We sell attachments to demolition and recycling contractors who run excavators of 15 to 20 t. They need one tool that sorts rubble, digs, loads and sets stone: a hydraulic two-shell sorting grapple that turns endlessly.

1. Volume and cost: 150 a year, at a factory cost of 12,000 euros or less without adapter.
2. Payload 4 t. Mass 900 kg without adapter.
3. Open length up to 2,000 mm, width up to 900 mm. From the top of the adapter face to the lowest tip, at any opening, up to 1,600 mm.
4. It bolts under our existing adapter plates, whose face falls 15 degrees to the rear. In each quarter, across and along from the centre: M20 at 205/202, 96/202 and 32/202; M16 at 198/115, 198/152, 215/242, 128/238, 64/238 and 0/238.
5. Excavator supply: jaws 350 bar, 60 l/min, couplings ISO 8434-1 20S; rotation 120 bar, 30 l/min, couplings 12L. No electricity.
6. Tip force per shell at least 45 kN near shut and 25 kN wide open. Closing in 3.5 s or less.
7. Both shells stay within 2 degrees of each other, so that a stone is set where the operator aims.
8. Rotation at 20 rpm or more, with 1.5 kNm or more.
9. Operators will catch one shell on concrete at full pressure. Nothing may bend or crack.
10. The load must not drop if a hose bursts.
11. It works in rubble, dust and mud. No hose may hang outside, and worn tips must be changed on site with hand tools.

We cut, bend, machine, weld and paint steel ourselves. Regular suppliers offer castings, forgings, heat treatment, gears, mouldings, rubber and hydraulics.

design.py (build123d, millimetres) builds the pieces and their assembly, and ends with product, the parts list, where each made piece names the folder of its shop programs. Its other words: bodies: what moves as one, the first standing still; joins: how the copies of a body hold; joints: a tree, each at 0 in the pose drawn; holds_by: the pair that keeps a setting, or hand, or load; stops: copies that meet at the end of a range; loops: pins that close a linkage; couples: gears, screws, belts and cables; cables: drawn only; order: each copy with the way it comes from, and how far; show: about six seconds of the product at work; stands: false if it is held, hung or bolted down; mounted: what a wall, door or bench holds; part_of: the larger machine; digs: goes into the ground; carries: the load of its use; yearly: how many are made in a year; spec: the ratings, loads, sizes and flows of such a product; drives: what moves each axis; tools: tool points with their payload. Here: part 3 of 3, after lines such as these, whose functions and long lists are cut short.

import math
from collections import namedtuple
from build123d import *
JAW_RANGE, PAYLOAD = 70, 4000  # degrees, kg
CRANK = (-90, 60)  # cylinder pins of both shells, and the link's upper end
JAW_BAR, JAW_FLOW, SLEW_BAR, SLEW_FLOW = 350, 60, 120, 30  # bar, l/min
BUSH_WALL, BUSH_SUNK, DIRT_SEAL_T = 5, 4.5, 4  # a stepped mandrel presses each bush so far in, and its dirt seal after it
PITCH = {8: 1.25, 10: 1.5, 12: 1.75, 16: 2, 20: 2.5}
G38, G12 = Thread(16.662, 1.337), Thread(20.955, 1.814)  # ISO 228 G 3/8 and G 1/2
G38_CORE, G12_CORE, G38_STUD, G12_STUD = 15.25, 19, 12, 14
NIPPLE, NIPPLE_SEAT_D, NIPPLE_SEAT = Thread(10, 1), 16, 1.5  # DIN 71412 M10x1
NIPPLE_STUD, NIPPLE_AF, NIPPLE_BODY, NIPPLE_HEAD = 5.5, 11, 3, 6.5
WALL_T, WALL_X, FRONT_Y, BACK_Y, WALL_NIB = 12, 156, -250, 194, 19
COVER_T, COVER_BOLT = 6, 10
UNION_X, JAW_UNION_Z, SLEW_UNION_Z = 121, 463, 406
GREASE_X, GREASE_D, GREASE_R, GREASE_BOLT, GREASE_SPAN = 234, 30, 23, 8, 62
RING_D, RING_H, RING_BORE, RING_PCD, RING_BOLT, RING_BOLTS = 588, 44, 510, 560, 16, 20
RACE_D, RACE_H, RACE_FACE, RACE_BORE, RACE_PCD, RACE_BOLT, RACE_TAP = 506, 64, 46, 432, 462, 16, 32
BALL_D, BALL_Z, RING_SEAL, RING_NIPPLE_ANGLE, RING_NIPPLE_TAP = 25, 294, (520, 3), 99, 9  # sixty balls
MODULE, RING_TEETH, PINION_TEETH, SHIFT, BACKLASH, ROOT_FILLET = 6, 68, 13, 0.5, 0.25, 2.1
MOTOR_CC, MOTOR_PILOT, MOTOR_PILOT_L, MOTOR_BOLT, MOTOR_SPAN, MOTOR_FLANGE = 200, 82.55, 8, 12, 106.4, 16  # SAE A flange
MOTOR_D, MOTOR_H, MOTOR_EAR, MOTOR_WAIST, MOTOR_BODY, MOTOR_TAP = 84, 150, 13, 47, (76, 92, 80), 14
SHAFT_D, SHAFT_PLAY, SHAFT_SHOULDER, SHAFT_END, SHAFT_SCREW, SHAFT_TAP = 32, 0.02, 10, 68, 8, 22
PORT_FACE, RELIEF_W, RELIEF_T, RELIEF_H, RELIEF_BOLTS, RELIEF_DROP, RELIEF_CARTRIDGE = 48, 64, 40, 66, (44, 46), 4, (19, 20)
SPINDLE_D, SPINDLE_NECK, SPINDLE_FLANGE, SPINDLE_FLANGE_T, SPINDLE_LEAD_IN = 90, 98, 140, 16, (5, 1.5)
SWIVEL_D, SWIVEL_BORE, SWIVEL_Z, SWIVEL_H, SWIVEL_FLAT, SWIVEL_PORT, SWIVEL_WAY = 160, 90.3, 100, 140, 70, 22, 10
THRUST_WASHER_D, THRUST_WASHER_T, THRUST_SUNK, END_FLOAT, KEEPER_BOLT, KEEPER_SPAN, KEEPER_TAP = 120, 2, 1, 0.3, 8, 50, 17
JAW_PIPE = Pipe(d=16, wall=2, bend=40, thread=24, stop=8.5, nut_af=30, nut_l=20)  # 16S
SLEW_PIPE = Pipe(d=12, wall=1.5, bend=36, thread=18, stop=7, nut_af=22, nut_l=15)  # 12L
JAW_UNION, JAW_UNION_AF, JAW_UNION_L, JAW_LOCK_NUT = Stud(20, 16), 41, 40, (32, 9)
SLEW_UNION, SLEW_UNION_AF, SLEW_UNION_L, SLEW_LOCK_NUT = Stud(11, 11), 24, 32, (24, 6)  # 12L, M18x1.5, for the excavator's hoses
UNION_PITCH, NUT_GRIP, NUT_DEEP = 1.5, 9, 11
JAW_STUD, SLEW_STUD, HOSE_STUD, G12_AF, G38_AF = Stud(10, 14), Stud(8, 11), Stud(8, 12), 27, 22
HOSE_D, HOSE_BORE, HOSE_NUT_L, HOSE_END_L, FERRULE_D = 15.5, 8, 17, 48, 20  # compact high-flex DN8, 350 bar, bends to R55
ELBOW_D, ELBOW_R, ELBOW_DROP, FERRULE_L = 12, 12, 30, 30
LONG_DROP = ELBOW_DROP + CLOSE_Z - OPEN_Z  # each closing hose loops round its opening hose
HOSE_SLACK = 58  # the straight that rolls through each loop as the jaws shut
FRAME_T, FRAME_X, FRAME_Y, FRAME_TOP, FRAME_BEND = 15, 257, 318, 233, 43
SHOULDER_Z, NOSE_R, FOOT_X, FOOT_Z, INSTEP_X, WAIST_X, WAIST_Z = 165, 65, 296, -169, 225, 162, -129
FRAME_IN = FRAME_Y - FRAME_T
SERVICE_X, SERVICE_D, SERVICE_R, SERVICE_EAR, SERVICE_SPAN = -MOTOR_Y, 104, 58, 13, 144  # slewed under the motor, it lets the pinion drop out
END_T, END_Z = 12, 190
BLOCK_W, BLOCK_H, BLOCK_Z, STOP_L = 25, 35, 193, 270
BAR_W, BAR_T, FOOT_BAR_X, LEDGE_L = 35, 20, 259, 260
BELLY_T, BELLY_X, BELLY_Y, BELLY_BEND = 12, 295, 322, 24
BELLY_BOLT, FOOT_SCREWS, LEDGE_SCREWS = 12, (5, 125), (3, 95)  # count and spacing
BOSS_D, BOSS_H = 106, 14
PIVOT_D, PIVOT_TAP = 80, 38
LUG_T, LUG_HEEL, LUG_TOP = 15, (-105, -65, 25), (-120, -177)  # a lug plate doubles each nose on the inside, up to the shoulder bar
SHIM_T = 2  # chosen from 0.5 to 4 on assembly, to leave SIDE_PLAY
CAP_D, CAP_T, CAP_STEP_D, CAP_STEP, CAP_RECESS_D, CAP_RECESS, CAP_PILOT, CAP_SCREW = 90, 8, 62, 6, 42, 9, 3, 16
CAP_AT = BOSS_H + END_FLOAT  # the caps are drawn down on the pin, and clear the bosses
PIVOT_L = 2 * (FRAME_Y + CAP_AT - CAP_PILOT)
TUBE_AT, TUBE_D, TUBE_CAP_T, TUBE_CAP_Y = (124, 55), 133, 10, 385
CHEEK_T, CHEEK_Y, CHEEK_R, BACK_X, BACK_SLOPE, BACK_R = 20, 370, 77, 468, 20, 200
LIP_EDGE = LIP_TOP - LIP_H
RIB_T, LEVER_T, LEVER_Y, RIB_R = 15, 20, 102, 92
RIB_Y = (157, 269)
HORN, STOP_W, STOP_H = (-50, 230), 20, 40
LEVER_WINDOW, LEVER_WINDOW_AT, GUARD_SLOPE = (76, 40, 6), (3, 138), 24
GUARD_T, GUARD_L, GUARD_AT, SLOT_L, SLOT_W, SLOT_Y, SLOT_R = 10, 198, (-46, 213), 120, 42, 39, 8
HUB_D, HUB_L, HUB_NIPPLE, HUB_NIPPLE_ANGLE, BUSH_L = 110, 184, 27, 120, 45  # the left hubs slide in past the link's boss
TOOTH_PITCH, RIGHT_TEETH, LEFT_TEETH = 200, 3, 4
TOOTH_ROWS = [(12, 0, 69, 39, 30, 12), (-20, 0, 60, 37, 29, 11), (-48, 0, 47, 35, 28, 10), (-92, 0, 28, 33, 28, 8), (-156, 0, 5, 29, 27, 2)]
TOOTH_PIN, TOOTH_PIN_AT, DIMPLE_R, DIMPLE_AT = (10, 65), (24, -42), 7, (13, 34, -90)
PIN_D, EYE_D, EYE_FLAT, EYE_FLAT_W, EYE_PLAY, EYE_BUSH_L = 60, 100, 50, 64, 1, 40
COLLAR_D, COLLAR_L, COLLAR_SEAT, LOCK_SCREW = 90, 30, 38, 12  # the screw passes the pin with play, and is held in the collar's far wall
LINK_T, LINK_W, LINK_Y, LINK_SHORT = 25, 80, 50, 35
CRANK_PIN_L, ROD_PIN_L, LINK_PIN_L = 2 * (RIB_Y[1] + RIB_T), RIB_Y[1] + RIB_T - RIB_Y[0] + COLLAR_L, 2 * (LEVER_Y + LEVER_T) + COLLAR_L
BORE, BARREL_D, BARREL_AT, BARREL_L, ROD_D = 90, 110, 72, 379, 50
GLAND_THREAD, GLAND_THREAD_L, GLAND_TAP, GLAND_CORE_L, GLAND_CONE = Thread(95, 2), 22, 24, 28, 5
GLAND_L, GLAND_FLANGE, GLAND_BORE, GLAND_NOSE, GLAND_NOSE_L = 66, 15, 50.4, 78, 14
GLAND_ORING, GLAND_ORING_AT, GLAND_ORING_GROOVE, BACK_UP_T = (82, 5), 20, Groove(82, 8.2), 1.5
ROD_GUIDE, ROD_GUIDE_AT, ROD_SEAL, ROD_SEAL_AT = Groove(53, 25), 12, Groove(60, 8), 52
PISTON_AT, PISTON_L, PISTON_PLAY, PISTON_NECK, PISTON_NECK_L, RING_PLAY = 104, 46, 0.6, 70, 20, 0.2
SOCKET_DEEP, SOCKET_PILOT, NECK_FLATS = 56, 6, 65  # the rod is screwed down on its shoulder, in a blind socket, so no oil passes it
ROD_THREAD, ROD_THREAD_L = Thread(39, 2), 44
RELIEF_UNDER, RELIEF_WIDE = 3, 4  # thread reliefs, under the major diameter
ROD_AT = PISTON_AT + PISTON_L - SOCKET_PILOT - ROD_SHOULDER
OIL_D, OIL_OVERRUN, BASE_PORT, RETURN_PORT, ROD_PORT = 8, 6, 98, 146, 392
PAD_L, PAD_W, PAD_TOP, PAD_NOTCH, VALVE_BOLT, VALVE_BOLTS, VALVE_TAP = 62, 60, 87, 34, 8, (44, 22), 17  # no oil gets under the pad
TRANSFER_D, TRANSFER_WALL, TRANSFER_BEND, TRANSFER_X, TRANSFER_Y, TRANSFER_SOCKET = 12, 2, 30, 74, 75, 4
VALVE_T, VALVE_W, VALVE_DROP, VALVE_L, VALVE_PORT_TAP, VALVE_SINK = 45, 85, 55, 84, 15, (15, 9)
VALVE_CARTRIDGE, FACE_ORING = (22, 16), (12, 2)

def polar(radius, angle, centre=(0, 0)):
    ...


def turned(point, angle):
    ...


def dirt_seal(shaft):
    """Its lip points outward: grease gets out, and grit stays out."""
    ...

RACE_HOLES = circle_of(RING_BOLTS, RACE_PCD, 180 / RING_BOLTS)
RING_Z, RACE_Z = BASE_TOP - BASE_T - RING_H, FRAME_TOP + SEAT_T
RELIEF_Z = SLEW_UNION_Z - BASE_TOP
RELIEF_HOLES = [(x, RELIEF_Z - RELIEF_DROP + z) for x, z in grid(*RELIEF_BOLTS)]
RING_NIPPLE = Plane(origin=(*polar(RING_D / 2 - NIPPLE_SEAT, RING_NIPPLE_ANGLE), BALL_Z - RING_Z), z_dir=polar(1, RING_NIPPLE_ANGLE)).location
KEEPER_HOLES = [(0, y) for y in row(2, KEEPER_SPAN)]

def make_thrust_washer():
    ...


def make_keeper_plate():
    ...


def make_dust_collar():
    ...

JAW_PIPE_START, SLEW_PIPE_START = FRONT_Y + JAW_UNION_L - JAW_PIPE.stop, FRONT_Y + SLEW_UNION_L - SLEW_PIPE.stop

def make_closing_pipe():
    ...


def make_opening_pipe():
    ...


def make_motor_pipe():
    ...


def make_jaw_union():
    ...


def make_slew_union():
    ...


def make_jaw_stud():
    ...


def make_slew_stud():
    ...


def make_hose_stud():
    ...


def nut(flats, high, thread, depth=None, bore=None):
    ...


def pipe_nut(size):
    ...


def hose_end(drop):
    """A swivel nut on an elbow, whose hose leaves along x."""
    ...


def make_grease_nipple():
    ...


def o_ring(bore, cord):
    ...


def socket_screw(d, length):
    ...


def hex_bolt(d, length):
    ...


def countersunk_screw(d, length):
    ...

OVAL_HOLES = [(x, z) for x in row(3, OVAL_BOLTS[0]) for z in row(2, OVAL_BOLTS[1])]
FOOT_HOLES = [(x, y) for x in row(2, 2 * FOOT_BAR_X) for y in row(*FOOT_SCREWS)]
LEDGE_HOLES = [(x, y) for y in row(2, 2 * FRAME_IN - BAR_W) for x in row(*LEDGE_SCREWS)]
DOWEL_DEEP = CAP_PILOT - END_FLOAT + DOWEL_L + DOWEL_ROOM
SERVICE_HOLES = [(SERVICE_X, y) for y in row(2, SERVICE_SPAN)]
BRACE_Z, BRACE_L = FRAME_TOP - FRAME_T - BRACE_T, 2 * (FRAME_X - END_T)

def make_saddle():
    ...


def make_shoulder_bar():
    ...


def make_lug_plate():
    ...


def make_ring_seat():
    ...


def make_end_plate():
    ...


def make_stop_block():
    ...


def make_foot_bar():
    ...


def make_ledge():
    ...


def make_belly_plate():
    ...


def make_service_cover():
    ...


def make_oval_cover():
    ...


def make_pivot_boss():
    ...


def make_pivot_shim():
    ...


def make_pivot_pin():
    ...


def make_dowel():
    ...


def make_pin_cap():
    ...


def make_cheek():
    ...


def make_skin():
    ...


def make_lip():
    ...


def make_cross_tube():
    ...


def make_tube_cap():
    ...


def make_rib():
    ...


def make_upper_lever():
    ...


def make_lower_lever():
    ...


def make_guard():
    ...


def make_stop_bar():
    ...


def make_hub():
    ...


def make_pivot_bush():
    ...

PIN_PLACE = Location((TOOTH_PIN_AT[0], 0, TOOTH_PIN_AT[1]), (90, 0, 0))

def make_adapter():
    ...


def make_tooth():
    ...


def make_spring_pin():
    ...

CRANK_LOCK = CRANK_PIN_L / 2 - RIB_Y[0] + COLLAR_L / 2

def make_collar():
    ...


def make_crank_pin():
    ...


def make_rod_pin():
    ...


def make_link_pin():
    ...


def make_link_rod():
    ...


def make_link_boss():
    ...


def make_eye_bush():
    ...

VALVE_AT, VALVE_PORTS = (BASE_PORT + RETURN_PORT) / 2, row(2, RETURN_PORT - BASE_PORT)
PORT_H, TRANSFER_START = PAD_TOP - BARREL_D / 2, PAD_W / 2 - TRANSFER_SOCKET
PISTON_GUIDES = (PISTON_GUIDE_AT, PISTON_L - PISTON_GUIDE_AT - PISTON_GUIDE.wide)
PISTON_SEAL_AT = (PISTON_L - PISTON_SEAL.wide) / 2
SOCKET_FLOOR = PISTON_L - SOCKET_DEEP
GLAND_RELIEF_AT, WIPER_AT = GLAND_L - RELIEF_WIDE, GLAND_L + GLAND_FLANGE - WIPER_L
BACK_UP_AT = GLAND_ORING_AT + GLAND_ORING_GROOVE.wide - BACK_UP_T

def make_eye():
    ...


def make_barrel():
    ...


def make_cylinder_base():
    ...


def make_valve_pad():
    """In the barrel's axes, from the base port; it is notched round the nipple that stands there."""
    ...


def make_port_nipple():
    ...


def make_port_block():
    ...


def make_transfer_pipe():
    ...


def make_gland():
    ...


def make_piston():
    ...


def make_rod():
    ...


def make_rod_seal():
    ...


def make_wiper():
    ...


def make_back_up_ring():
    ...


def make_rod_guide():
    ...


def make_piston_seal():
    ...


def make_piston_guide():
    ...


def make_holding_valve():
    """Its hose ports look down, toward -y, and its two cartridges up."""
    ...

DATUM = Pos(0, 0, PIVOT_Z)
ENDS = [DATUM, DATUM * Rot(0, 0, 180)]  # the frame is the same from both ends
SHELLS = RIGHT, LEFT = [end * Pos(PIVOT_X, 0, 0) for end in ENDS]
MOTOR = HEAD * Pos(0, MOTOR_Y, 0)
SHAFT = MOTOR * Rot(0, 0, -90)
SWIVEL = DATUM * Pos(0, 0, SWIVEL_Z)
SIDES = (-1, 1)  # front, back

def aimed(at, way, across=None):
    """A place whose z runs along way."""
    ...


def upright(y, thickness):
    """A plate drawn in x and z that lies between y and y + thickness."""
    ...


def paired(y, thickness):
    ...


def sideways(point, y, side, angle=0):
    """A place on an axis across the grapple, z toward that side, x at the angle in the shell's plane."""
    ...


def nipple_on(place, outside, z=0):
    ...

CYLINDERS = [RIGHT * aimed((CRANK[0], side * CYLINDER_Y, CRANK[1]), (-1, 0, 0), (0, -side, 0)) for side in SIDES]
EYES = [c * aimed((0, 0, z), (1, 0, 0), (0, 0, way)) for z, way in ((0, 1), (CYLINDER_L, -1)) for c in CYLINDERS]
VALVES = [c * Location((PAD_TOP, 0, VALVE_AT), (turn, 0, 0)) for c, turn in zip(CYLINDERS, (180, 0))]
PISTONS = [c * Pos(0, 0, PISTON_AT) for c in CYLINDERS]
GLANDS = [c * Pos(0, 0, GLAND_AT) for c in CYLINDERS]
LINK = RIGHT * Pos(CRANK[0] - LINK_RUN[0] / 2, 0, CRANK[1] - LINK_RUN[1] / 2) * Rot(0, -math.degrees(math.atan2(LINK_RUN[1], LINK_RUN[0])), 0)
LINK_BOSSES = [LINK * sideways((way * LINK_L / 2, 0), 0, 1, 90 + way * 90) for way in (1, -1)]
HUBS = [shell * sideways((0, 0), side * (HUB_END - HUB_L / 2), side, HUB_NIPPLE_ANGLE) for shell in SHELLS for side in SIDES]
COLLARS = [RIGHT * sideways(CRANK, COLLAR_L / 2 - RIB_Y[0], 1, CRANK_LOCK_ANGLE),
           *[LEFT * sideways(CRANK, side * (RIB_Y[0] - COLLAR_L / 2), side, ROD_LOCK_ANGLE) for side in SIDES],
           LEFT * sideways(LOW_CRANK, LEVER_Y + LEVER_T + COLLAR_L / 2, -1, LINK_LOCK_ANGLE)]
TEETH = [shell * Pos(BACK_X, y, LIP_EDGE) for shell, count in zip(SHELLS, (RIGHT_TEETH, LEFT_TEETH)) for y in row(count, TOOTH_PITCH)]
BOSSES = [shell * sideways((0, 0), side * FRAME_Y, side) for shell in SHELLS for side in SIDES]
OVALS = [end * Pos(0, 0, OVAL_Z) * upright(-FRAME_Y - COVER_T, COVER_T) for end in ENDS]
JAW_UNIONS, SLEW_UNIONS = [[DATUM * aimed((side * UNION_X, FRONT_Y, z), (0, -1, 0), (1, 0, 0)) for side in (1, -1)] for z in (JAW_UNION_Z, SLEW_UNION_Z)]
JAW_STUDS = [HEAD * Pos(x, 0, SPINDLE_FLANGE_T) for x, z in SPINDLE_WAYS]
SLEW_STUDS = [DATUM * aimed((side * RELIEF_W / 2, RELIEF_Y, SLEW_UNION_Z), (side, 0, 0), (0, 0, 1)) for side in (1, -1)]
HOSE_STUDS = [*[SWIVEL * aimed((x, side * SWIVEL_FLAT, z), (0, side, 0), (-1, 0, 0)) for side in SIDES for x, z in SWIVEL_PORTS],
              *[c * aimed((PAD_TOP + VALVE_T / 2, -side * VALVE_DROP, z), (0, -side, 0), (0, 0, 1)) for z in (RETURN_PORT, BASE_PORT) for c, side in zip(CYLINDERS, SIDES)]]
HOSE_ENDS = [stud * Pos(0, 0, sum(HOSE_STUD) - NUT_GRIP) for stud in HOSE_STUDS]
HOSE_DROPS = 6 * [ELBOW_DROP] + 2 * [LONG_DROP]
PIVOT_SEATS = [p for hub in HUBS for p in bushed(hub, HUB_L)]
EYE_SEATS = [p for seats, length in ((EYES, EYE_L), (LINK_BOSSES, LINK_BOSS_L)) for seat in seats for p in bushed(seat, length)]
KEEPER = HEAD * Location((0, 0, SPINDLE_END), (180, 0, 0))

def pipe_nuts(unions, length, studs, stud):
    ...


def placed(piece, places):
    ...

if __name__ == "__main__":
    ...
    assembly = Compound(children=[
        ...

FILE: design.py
        SWIVEL * Location((0, 0, THRUST_SUNK + BUSH_SUNK), (180, 0, 0)) * dirt_seal(SPINDLE_D),  # Swivel dirt seal-1
        DATUM * Pos(0, 0, FRAME_TOP) * make_dust_collar(),  # Dust collar-1
        SWIVEL * Pos(0, 0, THRUST_SUNK - THRUST_WASHER_T) * make_thrust_washer(),  # Thrust washer-1
        KEEPER * make_keeper_plate(),  # Keeper plate-1
        *placed(hex_bolt(KEEPER_BOLT, 20), [KEEPER * Pos(x, y, COVER_T) for x, y in KEEPER_HOLES]),  # Keeper bolt
        *placed(make_jaw_union(), JAW_UNIONS),  # Jaw union
        *placed(make_slew_union(), SLEW_UNIONS),  # Slew union
        *placed(nut(*JAW_LOCK_NUT, JAW_PIPE.thread), [u * Pos(0, 0, -WALL_T - JAW_LOCK_NUT[1]) for u in JAW_UNIONS]),  # Jaw lock nut
        *placed(nut(*SLEW_LOCK_NUT, SLEW_PIPE.thread), [u * Pos(0, 0, -WALL_T - SLEW_LOCK_NUT[1]) for u in SLEW_UNIONS]),  # Slew lock nut
        *placed(make_jaw_stud(), JAW_STUDS),  # Jaw stud
        *placed(make_slew_stud(), SLEW_STUDS),  # Slew stud
        *placed(pipe_nut(JAW_PIPE), pipe_nuts(JAW_UNIONS, JAW_UNION_L, JAW_STUDS, JAW_STUD)),  # Jaw pipe nut
        *placed(pipe_nut(SLEW_PIPE), pipe_nuts(SLEW_UNIONS, SLEW_UNION_L, SLEW_STUDS, SLEW_STUD)),  # Slew pipe nut
        DATUM * Pos(UNION_X, JAW_PIPE_START, JAW_UNION_Z) * make_closing_pipe(),  # Closing pipe-1
        DATUM * Pos(-UNION_X, JAW_PIPE_START, JAW_UNION_Z) * make_opening_pipe(),  # Opening pipe-1
        *placed(make_motor_pipe(), [DATUM * Location((x, SLEW_PIPE_START, SLEW_UNION_Z), (0, turn, 0)) for x, turn in ((UNION_X, 0), (-UNION_X, 180))]),  # Motor pipe
        *placed(make_hose_stud(), HOSE_STUDS),  # Hose stud
        *placed(hose_end(ELBOW_DROP), HOSE_ENDS[:6]),  # Hose end
        *placed(hose_end(LONG_DROP), HOSE_ENDS[6:]),  # Long hose end
        DATUM * make_saddle(),  # Saddle-1
        DATUM * Pos(0, 0, FRAME_TOP) * make_ring_seat(),  # Ring seat-1
        DATUM * Pos(SERVICE_X, 0, FRAME_TOP - FRAME_T - COVER_T) * make_service_cover(),  # Service cover-1
        *placed(hex_bolt(GREASE_BOLT, 20), [DATUM * Location((x, y, FRAME_TOP - FRAME_T - COVER_T), (180, 0, 0)) for x, y in SERVICE_HOLES]),  # Service cover bolt
        *placed(make_end_plate(), [end * aimed((FRAME_X - END_T, 0, END_Z), (1, 0, 0), (0, 1, 0)) for end in ENDS]),  # End plate
        *placed(make_stop_block(), [end * Pos(FRAME_X + BLOCK_W / 2, 0, BLOCK_Z) for end in ENDS]),  # Stop block
        *placed(make_foot_bar(), [end * Pos(FOOT_BAR_X, 0, FOOT_Z) for end in ENDS]),  # Foot bar
        *placed(make_ledge(), [end * Location((0, BAR_W / 2 - FRAME_IN, WAIST_Z), (0, 0, 90)) for end in ENDS]),  # Ledge
        *placed(make_pivot_boss(), BOSSES),  # Pivot boss
        *placed(make_shoulder_bar(), [end * Pos(0, 0, BRACE_Z) for end in ENDS]),  # Shoulder bar

        *placed(make_lug_plate(), [shell * p for shell in SHELLS for p in paired(FRAME_IN - LUG_T, LUG_T)]),  # Lug plate
        *placed(make_pivot_shim(), [boss * Pos(0, 0, -FRAME_T - LUG_T - SHIM_T) for boss in BOSSES]),  # Pivot shim
        DATUM * make_belly_plate(),  # Belly plate-1
        *placed(countersunk_screw(BELLY_BOLT, 30), [DATUM * Location((x, y, z - BELLY_T), (180, 0, 0)) for z, holes in ((FOOT_Z, FOOT_HOLES), (WAIST_Z, LEDGE_HOLES)) for x, y in holes]),  # Belly screw
        *placed(make_oval_cover(), OVALS),  # Oval cover
        *placed(hex_bolt(COVER_BOLT, 20), [cover * Pos(x, z, COVER_T) for cover in OVALS for x, z in OVAL_HOLES]),  # Oval cover bolt
        *placed(make_pivot_pin(), [shell * sideways((0, 0), -PIVOT_L / 2, 1) for shell in SHELLS]),  # Pivot pin
        *placed(make_dowel(), [boss * Pos(-PIVOT_D / 2, 0, BOSS_H - DOWEL_DEEP) for boss in BOSSES]),  # Dowel
        *placed(make_pin_cap(), [boss * Pos(0, 0, CAP_AT) for boss in BOSSES]),  # Pin cap
        *placed(socket_screw(CAP_SCREW, 40), [boss * Pos(0, 0, CAP_AT + CAP_T + CAP_STEP - CAP_RECESS) for boss in BOSSES]),  # Cap screw
        *placed(make_cross_tube(), [shell * Pos(TUBE_AT[0], 0, TUBE_AT[1]) * upright(0, 0) for shell in SHELLS]),  # Cross tube
        *placed(make_tube_cap(), [shell * sideways(TUBE_AT, side * TUBE_CAP_Y, side) for shell in SHELLS for side in SIDES]),  # Tube cap
        *placed(make_skin(), [shell * upright(0, 0) for shell in SHELLS]),  # Skin
        *placed(make_cheek(), [shell * p for shell in SHELLS for p in paired(CHEEK_Y, CHEEK_T)]),  # Cheek
        *placed(make_lip(), [shell * Pos(BACK_X, 0, LIP_EDGE) * upright(0, 0) for shell in SHELLS]),  # Lip
        *placed(make_rib(), [shell * p for shell in SHELLS for y in RIB_Y for p in paired(y, RIB_T)]),  # Rib
        *placed(make_upper_lever(), [RIGHT * p for p in paired(LEVER_Y, LEVER_T)]),  # Upper lever
        *placed(make_lower_lever(), [LEFT * p for p in paired(LEVER_Y, LEVER_T)]),  # Lower lever
        *placed(make_guard(), [shell * Location((GUARD_AT[0], 0, GUARD_AT[1]), (0, GUARD_SLOPE, 0)) * Pos(GUARD_L / 2, 0, -GUARD_T) for shell in SHELLS]),  # Guard
        *placed(make_stop_bar(), [shell * Pos(HORN[0] - STOP_W / 2, 0, HORN[1] - STOP_H) for shell in SHELLS]),  # Stop bar
        *placed(make_hub(), HUBS),  # Hub
        *placed(make_pivot_bush(), PIVOT_SEATS),  # Pivot bush
        *placed(dirt_seal(PIVOT_D), PIVOT_SEATS),  # Pivot seal
        *placed(make_adapter(), TEETH),  # Adapter
        *placed(make_tooth(), TEETH),  # Tooth
        *placed(make_spring_pin(), [tooth * PIN_PLACE * Pos(0, 0, TOOTH_PIN[1] / 2) for tooth in TEETH]),  # Tooth pin
        *placed(make_collar(), COLLARS),  # Collar
        COLLARS[0] * Pos(0, 0, -CRANK_LOCK) * make_crank_pin(),  # Crank pin-1
        *placed(make_rod_pin(), [collar * Pos(0, 0, -COLLAR_L / 2) for collar in COLLARS[1:3]]),  # Rod pin
        COLLARS[3] * Pos(0, 0, -COLLAR_L / 2) * make_link_pin(),  # Link pin-1
        *placed(socket_screw(LOCK_SCREW, 80), [collar * aimed((COLLAR_SEAT, 0, 0), (1, 0, 0)) for collar in COLLARS]),  # Lock screw
        *placed(make_link_rod(), [LINK * p for p in paired(LINK_Y, LINK_T)]),  # Link rod
        *placed(make_link_boss(), LINK_BOSSES),  # Link boss
        *placed(make_eye(), EYES),  # Eye
        *placed(make_eye_bush(), EYE_SEATS),  # Eye bush
        *placed(dirt_seal(PIN_D), EYE_SEATS),  # Eye seal
        *placed(make_grease_nipple(), [*[nipple_on(p, EYE_D) for p in EYES + LINK_BOSSES], *[nipple_on(p, HUB_D, HUB_NIPPLE) for p in HUBS],
                                       DATUM * Pos(0, 0, RING_Z) * RING_NIPPLE]),  # Grease nipple
        *placed(make_barrel(), [c * Pos(0, 0, BARREL_AT) for c in CYLINDERS]),  # Barrel
        *placed(make_cylinder_base(), [c * Pos(0, 0, BARREL_AT) for c in CYLINDERS]),  # Cylinder base
        *placed(make_valve_pad(), [c * Pos(0, 0, BASE_PORT) for c in CYLINDERS]),  # Valve pad
        *placed(make_port_nipple(), [c * Location((BARREL_D / 2, 0, BASE_PORT), (0, 90, 0)) for c in CYLINDERS]),  # Port nipple
        *placed(make_port_block(), [c * Location((BARREL_D / 2, 0, ROD_PORT), (0, 90, 0)) for c in CYLINDERS]),  # Port block
        *placed(make_transfer_pipe(), [c * Pos(TRANSFER_X, TRANSFER_START, RETURN_PORT) for c in CYLINDERS]),  # Transfer pipe
        *placed(make_holding_valve(), VALVES),  # Holding valve
        *placed(o_ring(*FACE_ORING), [v * aimed((0.375 * FACE_ORING[1], 0, z), (1, 0, 0)) for v in VALVES for z in VALVE_PORTS]),  # Valve O-ring
        *placed(make_gland(), GLANDS),  # Gland
        *placed(o_ring(*GLAND_ORING), [g * Pos(0, 0, (GLAND_ORING_AT + BACK_UP_AT) / 2) for g in GLANDS]),  # Gland O-ring
        *placed(make_back_up_ring(), [g * Pos(0, 0, BACK_UP_AT) for g in GLANDS]),  # Back-up ring
        *placed(make_rod_guide(), [g * Pos(0, 0, ROD_GUIDE_AT) for g in GLANDS]),  # Rod guide
        *placed(make_rod_seal(), [g * Location((0, 0, ROD_SEAL_AT + ROD_SEAL.wide), (180, 0, 0)) for g in GLANDS]),  # Rod seal
        *placed(make_wiper(), [g * Pos(0, 0, WIPER_AT) for g in GLANDS]),  # Wiper
        *placed(make_rod(), [c * Pos(0, 0, ROD_AT) for c in CYLINDERS]),  # Rod
        *placed(make_piston(), PISTONS),  # Piston
        *placed(make_piston_seal(), [p * Pos(0, 0, PISTON_SEAL_AT) for p in PISTONS]),  # Piston seal
        *placed(make_piston_guide(), [p * Pos(0, 0, z) for p in PISTONS for z in PISTON_GUIDES]),  # Piston guide
    ])


# ---------------------------------------------------------------- the product
def copies(name, *numbers):
    return [f"{name}-{n}" for n in numbers]


def first(name, count, start=1):
    return copies(name, *range(start, start + count))


def spot(place, x=0.0, y=0.0, z=0.0):
    return [round(v, 4) for v in (place * Pos(x, y, z)).position]


def way(place, x=0.0, y=0.0, z=1.0):
    return [round(b - a, 6) for a, b in zip(place.position, (place * Pos(x, y, z)).position)]


def put(names, source=None, travel=0):
    step = {"put": [names] if isinstance(names, str) else names}
    return {**step, "from": list(source), "travel": travel} if source else step


def steer(name, *moves):
    return {"put": [name], "path": [list(m) for m in moves]}


def sprung(*names):
    return [{"put": [name], "in_place": "opened"} for name in names]


def group(name, *steps):
    return {"group": name, "steps": list(steps)}


def made(name, material, finish, *threads):
    return name, {"folder": name.lower().replace(" ", "_"), "material": material, "finish": finish, **({"threads": list(threads)} if threads else {})}


def bought(name, what, material, finish, grams, *threads):
    return name, {"bought": what, "material": material, "finish": finish, "grams": grams, **({"threads": list(threads)} if threads else {})}


def thread(male, size, start, end):
    ends = [[0, 0, p] if isinstance(p, (int, float)) else list(p) for p in (start, end)]
    return {"male": male, "d": size[0], "pitch": size[1], "from": ends[0], "to": ends[1]}


def union_threads(below, below_l, stud, above):
    return thread(True, below, 0, -below_l), thread(True, above, stud.hexagon, sum(stud))


def joined(how, these, those):
    return [[a, b, how] for a in these for b in those]


S355, WEAR, PIN_STEEL, CASE_STEEL, C45, IRON = "structural steel S355", "wear steel 450 HB", "alloy steel 42CrMo4", "case-hardening steel 16MnCr5", "steel C45", "ductile iron"
BLUE, GREY, ZINC, BRIGHT = "#384c59 paint", "#83878d paint", "zinc steel", "ground steel"
JAW_THREAD, SLEW_THREAD = (JAW_PIPE.thread, UNION_PITCH), (SLEW_PIPE.thread, UNION_PITCH)
RING = "slewing ring 588, four-point, 60 balls of 25, 68 inside teeth of module 6, sealed, 1550 kN static, 180 kNm tilting"  # by ISO 76
ORBITAL = "orbital hydraulic motor 200 cm3, SAE A flange, keyed shaft 32, 140 bar"
X, Y, Z = (1, 0, 0), (0, 1, 0), (0, 0, 1)
WEST, FRONT, BELOW = (-1, 0, 0), (0, -1, 0), (0, 0, -1)

# What the drives give at the pressures and flows of the two circuits
RATIO = RING_TEETH / PINION_TEETH
SLEW_TORQUE = MOTOR_CC * SLEW_BAR / (20 * math.pi) * RATIO  # N m, without losses
RAM_FORCE = math.pi / 4 * BORE**2 * JAW_BAR / 10  # N each
RAM_SPEED = JAW_FLOW / 2 * 1e6 / 60 / (math.pi / 4 * BORE**2)  # mm/s
STROKE = 2 * (turned(CRANK, -JAW_RANGE)[0] - CRANK[0])
TIP = (BACK_X, LIP_EDGE + TOOTH_ROWS[-1][0])
CLOSING_FORCE = 2 * RAM_FORCE * turned(CRANK, -JAW_RANGE)[1] / math.hypot(*TIP)  # N at the tips of each shell, when shut
BLOCKED_FORCE = 2 * CLOSING_FORCE  # one shell alone meets the work, and the link hands it the other's torque

PIECES = dict([
    *[made(n, S355, BLUE) for n in ("Base disc", "Top plate", "Front wall", "Back wall", "Right wall", "Left wall", "Front gusset", "Back gusset", "Head cover", "Grease cover", "Oval cover")],
    *[made(n, S355, GREY) for n in ("Saddle", "End plate", "Stop block", "Foot bar", "Ledge", "Pivot boss", "Belly plate", "Service cover", "Tube cap", "Guard",
                                    "Stop bar", "Hub", "Collar", "Link rod", "Link boss", "Eye", "Cylinder base", "Valve pad", "Port nipple", "Port block", "Transfer pipe")],
    made("Ring seat", S355, "#c4c7cb paint"), made("Cross tube", "structural steel S690", GREY),
    *[made(n, WEAR, GREY) for n in ("Skin", "Cheek", "Lip", "Rib", "Upper lever", "Lower lever", "Lug plate")],
    made("Adapter", PIN_STEEL, GREY),  # cast, quenched and tempered; welded at 250 C with soft filler, held hot and cooled slowly
    made("Tooth", PIN_STEEL, GREY), made("Pin cap", C45, GREY),
    *[made(n, PIN_STEEL, BRIGHT) for n in ("Pivot pin", "Crank pin", "Rod pin", "Link pin", "Spindle")],  # bar quenched and tempered to 32 HRC
    *[made(n, CASE_STEEL, BRIGHT) for n in ("Pivot bush", "Eye bush", "Pinion")],
    *[made(n, S355, ZINC) for n in ("Closing pipe", "Opening pipe", "Pinion washer", "Keeper plate")], made("Motor pipe", "mild steel S235", ZINC),
    made("Dust collar", "rubber NBR", "black rubber"),
    made("Swivel housing", IRON, GREY), made("Piston", C45, "bright steel", thread(False, ROD_THREAD, PISTON_L - SOCKET_PILOT, SOCKET_FLOOR + RELIEF_WIDE)),
    made("Barrel", S355, GREY, thread(False, GLAND_THREAD, BARREL_L, BARREL_L - GLAND_TAP)),
    made("Gland", IRON, GREY, thread(True, GLAND_THREAD, GLAND_L - GLAND_THREAD_L, GLAND_RELIEF_AT)),
    made("Rod", C45, "chrome", thread(True, ROD_THREAD, 0, ROD_THREAD_L)),
    made("Shoulder bar", S355, GREY),
    # Screws are of grade 10.9. They, the glands and the pistons are set with thread locker; pistons are tightened to 900 Nm, lock screws to 30 Nm.
    # Both rows of the slewing ring are tightened crosswise to 100 Nm on bare faces; then the ring screws turn 30 degrees more, the race screws 25.
    *[(name, {"bought": size, "finish": finish}) for name, size, finish in (
        ("Head cover bolt", "ISO4017 M10x16", BLUE), ("Grease cover bolt", "ISO4017 M8x20", BLUE), ("Oval cover bolt", "ISO4017 M10x20", BLUE),
        ("Ring screw", "ISO4762 M16x65", BLUE), ("Race screw", "ISO4762 M16x55", ZINC), ("Pinion screw", "ISO4762 M8x25", ZINC), ("Motor screw", "ISO4762 M12x35", ZINC),
        ("Valve screw", "ISO4762 M8x50", ZINC), ("Spindle screw", "ISO4762 M10x35", ZINC), ("Cap screw", "ISO4762 M16x40", ZINC), ("Lock screw", "ISO4762 M12x80", ZINC),
        ("Belly screw", "ISO10642 M12x30", ZINC), ("Service cover bolt", "ISO4017 M8x20", ZINC), ("Keeper bolt", "ISO4017 M8x20", ZINC), ("Dowel", "ISO2338 10x20", "bright steel"),
        ("Valve O-ring", "ORING 12x2", "black rubber"), ("Gland O-ring", "ORING 82x5", "black rubber"))],
    bought("Outer race", RING, "42CrMo4 steel", BLUE, 18900, thread(False, NIPPLE, spot(RING_NIPPLE), spot(RING_NIPPLE, z=-RING_NIPPLE_TAP))),
    bought("Inner race", RING, "42CrMo4 steel", BLUE, 35000, *[thread(False, (RACE_BOLT, PITCH[RACE_BOLT]), (x, y, 0), (x, y, RACE_TAP)) for x, y in RACE_HOLES]),
    bought("Motor", ORBITAL, "cast iron", "black paint", 6800, *[thread(False, (VALVE_BOLT, PITCH[VALVE_BOLT]), (x, PORT_FACE, z), (x, PORT_FACE - MOTOR_TAP, z)) for x, z in RELIEF_HOLES]),
    bought("Motor shaft", ORBITAL, "steel", BRIGHT, 1200, thread(False, (SHAFT_SCREW, PITCH[SHAFT_SCREW]), -SHAFT_END, SHAFT_TAP - SHAFT_END)),
    bought("Key", "parallel key DIN6885 A 10 x 8 x 50, steel C45", C45, "bright steel", 30),
    bought("Lock washer", "spring lock washer M8, DIN 7980, square section, 8.1 x 12.7 x 2", ZINC, ZINC, 1),
    bought("Relief block", "cross-port relief valve, motor mounted, G 3/8, 40 l/min, set to 120 bar", "steel", ZINC, 1250,
           *[thread(False, G38, *[(side * (RELIEF_W / 2 - d), RELIEF_T / 2, RELIEF_Z) for d in (0, VALVE_PORT_TAP)]) for side in SIDES]),
    bought("Holding valve", "dual load-holding valve, flange mounted, G 3/8, 60 l/min, 350 bar", "steel", GREY, 2400,
           *[thread(False, G38, *[(VALVE_T / 2, d - VALVE_DROP, z) for d in (0, VALVE_PORT_TAP)]) for z in VALVE_PORTS]),
    bought("Rotary seal", "rotary seal 90 x 101 x 4.2, polyurethane, 400 bar", "TPU", "blue", 8),
    bought("Swivel guide", "split guide ring 90 x 93 x 9.7, from 1.5 self-lubricating bearing strip", "phenolic laminate", "brown plastic", 5),
    bought("Thrust washer", "thrust washer 90 x 120 x 2, PTFE-lined steel, runs dry", "steel", "steel", 75),
    bought("Pivot shim", "bucket pin shim 81 x 110 x 2, hardened steel", "spring steel", "blackened spring steel", 68),
    *[bought(name, f"pin dirt seal {d} x {d + 2 * BUSH_WALL} x {DIRT_SEAL_T}, polyurethane lip in a steel case", "TPU", "blue", grams)
      for name, d, grams in (("Eye seal", PIN_D, 9), ("Pivot seal", PIVOT_D, 12), ("Swivel dirt seal", SPINDLE_D, 13))],
    bought("Jaw union", "bulkhead union ISO 8434-1, 20S to 16S, 400 bar", "steel", BLUE, 330, thread(True, JAW_THREAD, 0, -JAW_UNION_L)),
    bought("Slew union", "bulkhead union ISO 8434-1, 12L, 315 bar", "steel", BLUE, 90, thread(True, SLEW_THREAD, 0, -SLEW_UNION_L)),
    bought("Jaw lock nut", "bulkhead lock nut M24x1.5", "steel", ZINC, 30, thread(False, JAW_THREAD, 0, JAW_LOCK_NUT[1])),
    bought("Slew lock nut", "bulkhead lock nut M18x1.5", "steel", ZINC, 12, thread(False, SLEW_THREAD, 0, SLEW_LOCK_NUT[1])),
    bought("Jaw stud", "stud coupling ISO 8434-1, 16S to G 1/2 with its seal, 400 bar", "steel", ZINC, 90, *union_threads(G12, G12_STUD, JAW_STUD, JAW_THREAD)),
    bought("Slew stud", "stud coupling ISO 8434-1, 12L to G 3/8 with its seal, 315 bar", "steel", ZINC, 48, *union_threads(G38, G38_STUD, SLEW_STUD, SLEW_THREAD)),
    bought("Hose stud", "double nipple G 3/8, 60 degree cone, with its seal, 400 bar", "steel", ZINC, 52, *union_threads(G38, G38_STUD, HOSE_STUD, G38)),
    bought("Jaw pipe nut", "union nut with cutting ring ISO 8434-1, 16S", "steel", ZINC, 66, thread(False, JAW_THREAD, 0, NUT_DEEP)),
    bought("Slew pipe nut", "union nut with cutting ring ISO 8434-1, 12L", "steel", ZINC, 25, thread(False, SLEW_THREAD, 0, NUT_DEEP)),
    bought("Hose end", "crimped hose end DN8, 90 degree elbow with G 3/8 swivel nut, 350 bar", "steel", ZINC, 110, thread(False, G38, 0, NUT_GRIP)),
    bought("Long hose end", "crimped hose end DN8, long-drop 90 degree elbow with G 3/8 swivel nut, 350 bar", "steel", ZINC, 130, thread(False, G38, 0, NUT_GRIP)),
    bought("Grease nipple", "grease nipple M10x1, DIN 71412 A, straight", ZINC, ZINC, 6, thread(True, NIPPLE, -NIPPLE_STUD, 0)),
    bought("Tooth pin", "slotted spring pin ISO 8752 10 x 65, heavy duty, 70.16 kN", "spring steel", "oiled spring steel", 24),
    bought("Rod seal", "U-cup for a rod groove 50 x 60 x 8, ISO 5597, polyurethane, 400 bar", "TPU", "blue", 6),
    bought("Wiper", "rod wiper 50 x 58 x 5/8, ISO 6195 A, polyurethane", "TPU", "blue", 4),
    bought("Back-up ring", "back-up ring 82 x 90 x 1.5, hard polyurethane, 400 bar", "TPU", "blue", 2),
    bought("Piston seal", "piston seal 90 x 74.5 x 6.3, ISO 7425-1, polyurethane, 400 bar", "TPU", "blue", 14),
    bought("Rod guide", "split guide ring 50 x 53 x 25, from 1.5 bearing strip", "phenolic laminate", "brown plastic", 8),
    bought("Piston guide", "split guide ring 90 x 87 x 9.7, from 1.5 bearing strip", "phenolic laminate", "brown plastic", 5),
])
for split_ring in ("Swivel guide", "Rod guide", "Piston guide"):  # split, and sprung into their grooves
    PIECES[split_ring]["flexible"] = True


def shell_parts(k):
    """The copies of the right (0) or left (1) shell."""
    count, start = (RIGHT_TEETH, 1) if k == 0 else (LEFT_TEETH, RIGHT_TEETH + 1)
    parts = {name: first(name, n, k * n + 1) for name, n in (("Cross tube", 1), ("Tube cap", 2), ("Skin", 1), ("Cheek", 2), ("Lip", 1), ("Rib", 4), ("Guard", 1), ("Stop bar", 1), ("Hub", 2), ("Pivot bush", 4), ("Pivot seal", 4))}
    return {**parts, **{name: first(name, count, start) for name in ("Adapter", "Tooth", "Tooth pin")},
            "Lever": first(("Upper lever", "Lower lever")[k], 2), "Nipple": first("Grease nipple", 2, 7 + 2 * k), "Collar": first("Collar", 1 + 2 * k, 1 + k)}


def shell_joins(k):
    p = shell_parts(k)
    plates = p["Rib"] + p["Lever"]
    return [*joined("weld", p["Cross tube"], plates + p["Cheek"] + p["Tube cap"]), *joined("weld", p["Skin"], p["Cross tube"] + plates + p["Cheek"] + p["Lip"]),
            *joined("weld", p["Lip"], p["Cheek"] + p["Adapter"]), *joined("weld", p["Lever"], p["Guard"] + p["Stop bar"]),
            *[j for i in (0, 1) for j in joined("weld", [p["Hub"][i]], plates[i::2]) + joined("press", [p["Hub"][i]], p["Pivot bush"][2 * i:2 * i + 2] + p["Pivot seal"][2 * i:2 * i + 2])],
            *[[collar, plate, "weld"] for collar, plate in zip(p["Collar"], p["Rib"][:2] + p["Lever"][1:])],
            *[[pin, nose, "press"] for pin, nose in zip(p["Tooth pin"], p["Adapter"])]]


def shell_steps(k, name):
    p, shell = shell_parts(k), SHELLS[k]
    across = [way(shell, 0, side, 0) for side in SIDES]
    collared = dict(zip(p["Rib"][:2] + p["Lever"][1:], zip(p["Collar"], (across[1], across[0], across[1]))))
    plate = lambda copy: f"@{copy} with collar" if copy in collared else copy
    both = lambda names, travel: [put(plate(n), a, travel) for n, a in zip(names, across)]
    out, slope = way(shell, 1, 0, 0), polar(1, -BACK_SLOPE)
    return [*[group(f"{copy} with collar", put(copy), put(collar, source, 40)) for copy, (collar, source) in collared.items()],
            group(name, put(p["Cross tube"]), *both(p["Lever"], 330), put(p["Stop bar"], Z, 60), put(p["Guard"], Z, 120), *both(p["Hub"], 320), *both(p["Rib"][:2], 280), *both(p["Rib"][2:], 130),
                  put(p["Skin"], way(shell, slope[0], 0, slope[1]), 150), *both(p["Cheek"], 30), *both(p["Tube cap"], 30), put(p["Lip"], out, 50), put(p["Adapter"], out, 30),
                  *[step for ring in (p["Pivot bush"], p["Pivot seal"])
                    for step in both(ring[::2], 180) + [steer(n, [-70 * v for v in a], [-260 * v for v in out]) for n, a in zip(ring[1::2], across)]],
                  put(p["Nipple"], way(nipple_on(HUBS[2 * k], HUB_D)), 60), put(p["Tooth"], BELOW, 100), put(p["Tooth pin"], FRONT, 70))]


def eye_rings(number):
    """The two bushes and two seals of an eye (1 to 4) or a link boss (5, 6)."""
    return [copy for name in ("Eye bush", "Eye seal") for copy in first(name, 2, 2 * number - 1)]


def barrel_parts(k):
    singles = ("Barrel", "Cylinder base", "Eye", "Valve pad", "Port nipple", "Port block", "Transfer pipe", "Holding valve", "Grease nipple", "Long hose end",
               "Gland", "Gland O-ring", "Back-up ring", "Rod guide", "Rod seal", "Wiper")
    return [*[f"{name}-{k + 1}" for name in singles], *eye_rings(k + 1), *first("Valve O-ring", 2, 2 * k + 1), *first("Valve screw", 4, 4 * k + 5),
            *copies("Hose stud", k + 5, k + 7), f"Hose end-{k + 5}"]


def rod_parts(k):
    return [*[f"{name}-{k + 1}" for name in ("Rod", "Piston", "Piston seal")], *first("Piston guide", 2, 2 * k + 1),
            f"Eye-{k + 3}", f"Grease nipple-{k + 3}", *eye_rings(k + 3)]


def bush_steps(place, number):
    return [*[put(ring, way(place, z=end), 60) for ring, end in zip(eye_rings(number), (1, -1, 1, -1))], put(f"Grease nipple-{number}", way(place, -1, 0, 0), 20)]


def cylinder_steps(k, name):
    n, inward = k + 1, way(CYLINDERS[k], 1, 0, 0)
    return [group(f"gland {n}", put(f"Gland-{n}"), *sprung(f"Rod guide-{n}", f"Rod seal-{n}", f"Wiper-{n}", f"Back-up ring-{n}", f"Gland O-ring-{n}")),
            group(f"piston {n}", put(f"Piston-{n}"), *sprung(f"Piston seal-{n}", *first("Piston guide", 2, 2 * k + 1))),
            group(f"rod {n}", put(f"Rod-{n}"), put(f"Eye-{k + 3}", WEST, 20), *bush_steps(EYES[k + 2], k + 3),
                  put(f"@gland {n}", X, 400), put(f"@piston {n}", X, 80)),
            group(f"base {n}", put(f"Cylinder base-{n}"), put(f"Eye-{n}", X, 20)),
            group(name, put(f"Barrel-{n}"), put([f"Port nipple-{n}", f"Port block-{n}"], inward, 20), put(f"Valve pad-{n}", inward, 50),
                  put(f"Transfer pipe-{n}", way(CYLINDERS[k], 0, 1, 0), 30), put(f"@base {n}", X, 20), *bush_steps(EYES[k], n),
                  put(f"@rod {n}", WEST, 390), put(first("Valve O-ring", 2, 2 * k + 1), inward, 10), put(f"Holding valve-{n}", inward, 20),
                  put(first("Valve screw", 4, 4 * k + 5), inward, 70), put(copies("Hose stud", k + 5, k + 7), BELOW, 20))]


def pipe_steps(name, pipe_copy, nuts, first_way, last_way):
    return group(name, put(pipe_copy), put(nuts[0], first_way, 30), put(nuts[1], last_way, 30))


def hose(start, end, side):
    """A rolling loop in one upright plane, from the feed-through to a holding valve."""
    a, b = [spot(HOSE_ENDS[k], HOSE_END_L, 0, HOSE_DROPS[k]) for k in (start, end)]
    radius, turn = (a[2] - b[2]) / 2, -SWIVEL_PORT - HOSE_END_L - HOSE_SLACK
    barrel = ("front barrel", "back barrel")[side]
    return {"d": HOSE_D, "finish": "black rubber", "through": [["frame", a, list(WEST)], ["frame", [turn, *a[1:]], list(WEST)], ["frame", [turn - radius, a[1], a[2] - radius], list(BELOW)],
                                                               [barrel, [turn, *b[1:]], list(X)], [barrel, b, list(X)]]}


HEAD_WALLS = ["Front wall-1", "Back wall-1", "Right wall-1", "Left wall-1"]
GUSSETS = first("Front gusset", 2) + first("Back gusset", 2)
FRAME_WELDS = ["Ring seat-1", *first("End plate", 2), *first("Stop block", 2), *first("Foot bar", 2), *first("Ledge", 2), *first("Pivot boss", 4), *first("Shoulder bar", 2), *first("Lug plate", 4)]
RIGHT_PIVOT, LEFT_PIVOT = spot(RIGHT), spot(LEFT)

product = {
    "name": "Demolition and sorting grapple",
    "yearly": 150,
    "part_of": "excavator",
    "stands": False,
    "mounted": ["Top plate-1"],
    "digs": [copy for k in (0, 1) for name in ("Tooth", "Tooth pin", "Adapter", "Lip", "Cheek", "Skin") for copy in shell_parts(k)[name]],
    "pieces": PIECES,
    "bodies": {
        "head": ["Base disc-1"],
        "pinion": ["Pinion-1", "Motor shaft-1", "Key-1", "Pinion washer-1", "Lock washer-1", "Pinion screw-1"],
        "frame": ["Saddle-1", *FRAME_WELDS, "Inner race-1", *first("Race screw", RING_BOLTS), *first("Hose stud", 4), *first("Hose end", 4),
                  "Swivel housing-1", *first("Rotary seal", 3), *first("Swivel guide", 2), "Swivel dirt seal-1", "Dust collar-1",
                  "Service cover-1", *first("Service cover bolt", 2), "Belly plate-1", *first("Belly screw", len(FOOT_HOLES + LEDGE_HOLES)), *first("Oval cover", 2), *first("Oval cover bolt", 2 * len(OVAL_HOLES)),
                  *first("Pivot pin", 2), *first("Pivot shim", 4), *first("Dowel", 4), *first("Pin cap", 4), *first("Cap screw", 4)],
        "right shell": [*sum(shell_parts(0).values(), []), "Crank pin-1", "Lock screw-1"],
        "left shell": [*sum(shell_parts(1).values(), []), *first("Rod pin", 2), "Link pin-1", *first("Lock screw", 3, 2)],
        "link": [*first("Link rod", 2), *first("Link boss", 2), *eye_rings(5), *eye_rings(6), *first("Grease nipple", 2, 5)],
        "front barrel": barrel_parts(0), "back barrel": barrel_parts(1), "front rod": rod_parts(0), "back rod": rod_parts(1),
    },
    # Welds are MAG fillets, laid in jigs, and ground at the toe round the pivot bosses. Wear plate and adapters are preheated.
    # Between the ribs, each hub's seams stop short where a cylinder's eye passes.
    # The shoulder bars have fillets of 14 all round. The bevels under each adapter's rim are filled, and capped with a fillet of 12.
    # The eyes are friction-welded to rod and base over the whole section; the base's seam in the barrel is a full butt weld.
    "joins": [
        *joined("weld", ["Base disc-1", "Top plate-1"], HEAD_WALLS + GUSSETS), *joined("weld", HEAD_WALLS[:2], HEAD_WALLS[2:]),
        *joined("weld", ["Right wall-1"], GUSSETS[::2]), *joined("weld", ["Left wall-1"], GUSSETS[1::2]),
        *joined("weld", ["Saddle-1"], FRAME_WELDS), *[[f"Stop block-{n}", f"End plate-{n}", "weld"] for n in (1, 2)],
        *[j for n, lugs in ((1, (2, 3)), (2, (1, 4))) for j in joined("weld", [f"Shoulder bar-{n}"], first("End plate", 2) + copies("Lug plate", *lugs))],
        *shell_joins(0), *shell_joins(1), *joined("weld", first("Link rod", 2), first("Link boss", 2)),
        *[j for n, seat in enumerate(first("Eye", 4) + first("Link boss", 2)) for j in joined("press", [seat], eye_rings(n + 1))],
        *joined("press", ["Swivel housing-1"], ["Swivel dirt seal-1", "Dust collar-1"]),
        *[[f"{a}-{n}", f"{b}-{n + shift}", "weld"] for n in (1, 2) for a, b, shift in (("Barrel", "Cylinder base", 0), ("Cylinder base", "Eye", 0), ("Barrel", "Valve pad", 0), ("Barrel", "Port nipple", 0), ("Barrel", "Port block", 0),
                                                                                      ("Transfer pipe", "Valve pad", 0), ("Transfer pipe", "Port block", 0), ("Rod", "Eye", 2))],
        # Each pipe nut stands with its cutting ring, which bites into the pipe; the nut itself can be undone
        *[j for n, tube in enumerate(("Closing pipe-1", "Opening pipe-1")) for j in joined("crimp", [tube], first("Jaw pipe nut", 2, 2 * n + 1))],
        *[j for n in (0, 1) for j in joined("crimp", [f"Motor pipe-{n + 1}"], first("Slew pipe nut", 2, 2 * n + 1))],
    ],

    "joints": [
        {"name": "slew", "type": "hinge", "on": "head", "moves": "frame", "at": spot(DATUM, z=BALL_Z), "axis": Z},
        {"name": "motor", "type": "hinge", "on": "head", "moves": "pinion", "at": spot(MOTOR), "axis": Z},
        {"name": "jaw", "type": "hinge", "on": "frame", "moves": "right shell", "at": RIGHT_PIVOT, "axis": Y, "range": [0, JAW_RANGE],
         "holds_by": ["Barrel-1", "Piston seal-1"]},  # it is held by the oil that the valves lock in, not by the seal's friction
        {"name": "left jaw", "type": "hinge", "on": "frame", "moves": "left shell", "at": LEFT_PIVOT, "axis": FRONT},
        {"name": "link", "type": "hinge", "on": "right shell", "moves": "link", "at": spot(LINK_BOSSES[0]), "axis": Y},
        *[{"name": f"{n} eye", "type": "hinge", "on": "right shell", "moves": f"{n} barrel", "at": spot(c), "axis": Y} for n, c in zip(("front", "back"), CYLINDERS)],
        *[{"name": f"{n} ram", "type": "slide", "on": f"{n} barrel", "moves": f"{n} rod", "at": spot(g), "axis": WEST, "range": [0, math.ceil(STROKE)]} for n, g in zip(("front", "back"), GLANDS)],
    ],
    "loops": [{"between": ["link", "left shell"], "at": spot(LINK_BOSSES[1]), "axis": Y},
              *[{"between": [f"{n} rod", "left shell"], "at": spot(eye), "axis": Y} for n, eye in zip(("front", "back"), EYES[2:])]],
    "couples": [{"follows": "motor", "drive": "slew", "ratio": RATIO, "between": ["Pinion-1", "Inner race-1"]}],
    # Open, each stop bar meets its block; shut, the toes of the cheeks meet each other. The pistons never reach their ends.
    "stops": [{"joint": "jaw", "at": 0, "between": ["Stop bar-1", "Stop block-1"]}, {"joint": "jaw", "at": JAW_RANGE, "between": ["Cheek-1", "Cheek-4"]}],
    "drives": [
        {"joint": "slew", "by": ["Motor-1", "Motor shaft-1"], "rated": round(0.85 * SLEW_TORQUE), "peak": round(0.9 * SLEW_TORQUE), "speed": round(0.95 * 6000 * SLEW_FLOW / MOTOR_CC / RATIO)},
        # Both cylinders work side by side; each pushes on a crank of both shells. The brake is the holding valve on each
        *[{"joint": f"{n} ram", "by": [f"Barrel-{k}", f"Rod-{k}"], "rated": round(0.94 * RAM_FORCE), "peak": round(RAM_FORCE), "speed": round(RAM_SPEED), "brake": True} for k, n in ((1, "front"), (2, "back"))],
    ],
    "carries": [{"on": first("Lip", 2), "newtons": round(9.81 * PAYLOAD)}],
    "tools": [{"on": "Tooth-2", "at": spot(TEETH[1], 2, 0, TOOTH_ROWS[-1][0]), "payload_kg": PAYLOAD}],
    # There are no electrics. The excavator's valve feeds two oil circuits, and stops both in neutral or by its pilot lockout.
    # Slew, 120 bar and 30 l/min: Slew union, Motor pipe, Relief block, Motor, and back by the other side.
    # Closing, 350 bar and 60 l/min: Jaw union-1, Closing pipe, Spindle, upper groove, a DN8 hose to each Holding valve, base of each Barrel.
    # Opening, the same: Jaw union-2, Opening pipe, Spindle, lower groove, a DN8 hose to each Holding valve, Transfer pipe, rod end of each Barrel.
    "cables": [hose(0, 6, 0), hose(1, 4, 0), hose(2, 7, 1), hose(3, 5, 1)],
    "order": [
        group("head", put("Base disc-1"), put(HEAD_WALLS[:2], Z, 20), put(HEAD_WALLS[2:], Z, 210), put(GUSSETS[::2], X, 120), put(GUSSETS[1::2], WEST, 120), put("Top plate-1", Z, 40)),
        group("frame", put("Saddle-1"), put("Ring seat-1", Z, 20), put("End plate-1", X, 30), put("End plate-2", WEST, 30), put("Stop block-1", X, 30), put("Stop block-2", WEST, 30),
              put(first("Shoulder bar", 2), BELOW, 400), put(copies("Lug plate", 1, 4), Y, 30), put(copies("Lug plate", 2, 3), FRONT, 30), put(copies("Pivot boss", 1, 4), FRONT, 30), put(copies("Pivot boss", 2, 3), Y, 30),
              put(first("Foot bar", 2) + first("Ledge", 2), BELOW, 90)),
        *shell_steps(0, "right shell"), *shell_steps(1, "left shell"),
        group("link", put("Link boss-1"), put(first("Link rod", 2), way(LINK, -1, 0, 0), 60), put("Link boss-2", way(LINK, -1, 0, 0), 60),
              *bush_steps(LINK_BOSSES[0], 5), *bush_steps(LINK_BOSSES[1], 6)),
        *cylinder_steps(0, "front cylinder"), *cylinder_steps(1, "back cylinder"),
        group("linkage", put("@right shell"), put("@link", WEST, 150), put("@front cylinder", WEST, 150), put("@back cylinder", WEST, 150),
              put("Crank pin-1", FRONT, 720), put("Lock screw-1", way(COLLARS[0], 1, 0, 0), 110)),
        group("motor", put(["Motor-1", "Motor shaft-1"]), put("Key-1", way(SHAFT, 1, 0, 0), 50), put("Relief block-1", Y, 20), put(first("Valve screw", 4), Y, 60),
              put("Slew stud-1", X, 30), put("Slew stud-2", WEST, 30)),
        group("swivel", put("Swivel housing-1"), *sprung(*first("Rotary seal", 3), *first("Swivel guide", 2)), put("Swivel dirt seal-1", BELOW, 20), put("Dust collar-1", Z, 20)),
        pipe_steps("closing pipe", "Closing pipe-1", first("Jaw pipe nut", 2), FRONT, BELOW), pipe_steps("opening pipe", "Opening pipe-1", first("Jaw pipe nut", 2, 3), FRONT, BELOW),
        pipe_steps("right motor pipe", "Motor pipe-1", first("Slew pipe nut", 2), FRONT, WEST), pipe_steps("left motor pipe", "Motor pipe-2", first("Slew pipe nut", 2, 3), FRONT, X),
        put("@head"),
        steer("@motor", (0, 0, 11), (0, 23, 0), (0, 0, 62), (0, 60, 0), (0, 0, 260)), put(first("Motor screw", 2), Z, 240),
        put("Pinion-1", BELOW, 70), put("Pinion washer-1", BELOW, 20), put("Lock washer-1", BELOW, 20), put("Pinion screw-1", BELOW, 40),
        put("Spindle-1", Z, 460), put(first("Spindle screw", 4), Z, 240), put(first("Jaw stud", 2), Z, 240),
        put("@swivel", BELOW, 160), put("Thrust washer-1", BELOW, 20), put("Keeper plate-1", BELOW, 20), put(first("Keeper bolt", 2), BELOW, 30),
        steer("@right motor pipe", (12, 0, 0), (0, 0, 50), (0, 60, 0), (-40, 0, 0), (0, 0, 160)), steer("@left motor pipe", (-12, 0, 0), (0, 0, 50), (0, 60, 0), (40, 0, 0), (0, 0, 160)),
        steer("Slew lock nut-1", (-85, 0, 0), (0, -60, 0)), steer("Slew lock nut-2", (85, 0, 0), (0, -60, 0)), put(first("Slew union", 2), FRONT, 60),
        steer("@closing pipe", (0, 0, 14), (0, 62, 0), (-20, 0, 0), (0, 0, 200)), steer("@opening pipe", (0, 0, 14), (0, 62, 0), (20, 0, 0), (0, 0, 200)),
        steer("Jaw lock nut-1", (-85, 0, 0), (0, -60, 0)), steer("Jaw lock nut-2", (85, 0, 0), (0, -60, 0)), put(first("Jaw union", 2), FRONT, 70),
        put(["Outer race-1", "Inner race-1"], BELOW, 220), put(first("Ring screw", RING_BOLTS), BELOW, 80), put("Grease nipple-11", way(RING_NIPPLE), 20),
        put("@frame", BELOW, 150), put(first("Race screw", RING_BOLTS), BELOW, 460), put("Service cover-1", BELOW, 420), put(first("Service cover bolt", 2), BELOW, 420),
        *[put(first(name, 2, start), source, 30) for name in ("Hose stud", "Hose end") for start, source in ((1, FRONT), (3, Y))],
        steer("@linkage", (0, 0, 3), (880, 0, 0)), put("@left shell", WEST, 250),
        *[steer(f"Pivot shim-{n}", (end * 40, 0, -120)) for n, end in ((1, 1), (2, 1), (3, -1), (4, -1))],
        put(first("Pivot pin", 2), FRONT, 760), put(copies("Dowel", 1, 4), FRONT, 90), put(copies("Dowel", 2, 3), Y, 90),
        put(copies("Pin cap", 1, 4), FRONT, 90), put(copies("Pin cap", 2, 3), Y, 90), put(copies("Cap screw", 1, 4), FRONT, 110), put(copies("Cap screw", 2, 3), Y, 110),
        *[steer(f"Rod pin-{n}", (0, side * (ROD_PIN_L + 2), 0), (8, 0, 82), (0, -side * (ROD_PIN_L + 2), 0), (-80, 0, 18), (0, 0, 200)) for n, side in ((1, -1), (2, 1))],
        put("Link pin-1", FRONT, 560), *[put(f"Lock screw-{n + 1}", way(COLLARS[n], 1, 0, 0), 300) for n in (1, 2, 3)],
        put(first("Hose end", 2, 5), BELOW, 300), put(first("Long hose end", 2), BELOW, 300),
        put("Belly plate-1", BELOW, 80), put(first("Belly screw", len(FOOT_HOLES + LEDGE_HOLES)), BELOW, 60),
        put(["Oval cover-1", "Head cover-1"], FRONT, 60), put("Oval cover-2", Y, 60), put("Grease cover-1", X, 100),
        put(first("Oval cover bolt", 6) + first("Head cover bolt", 4), FRONT, 60), put(first("Oval cover bolt", 6, 7), Y, 60), put(first("Grease cover bolt", 2), Z, 30),
    ],
    "show": [{"move": {"jaw": JAW_RANGE}, "seconds": 3}, {"move": {"slew": 180}, "seconds": 1.5}, {"move": {"jaw": 0, "slew": 360}, "seconds": 2.1}],
    "spec": {
        "grams": 900000,
        "size": [1790, 800, None],
        "loads": [*[{"in": f"Barrel-{n}", "bar": JAW_BAR} for n in (1, 2)],
                  {"on": "Tooth-2", "newtons": round(BLOCKED_FORCE), "way": way(RIGHT, -TIP[1] / math.hypot(*TIP), 0, TIP[0] / math.hypot(*TIP)), "at": spot(RIGHT, TIP[0], 0, TIP[1])}],
        "mates": [["Top plate-1", "M20"], ["Top plate-1", "M16"]],
        "flows": [{"of": "hydraulic oil", "bar": JAW_BAR, "in": spot(inlet, z=20), "out": spot(outlet, HOSE_END_L - 5, 0, ELBOW_DROP), "bore": 7} for inlet, outlet in zip(JAW_UNIONS, HOSE_ENDS)],
    },
}
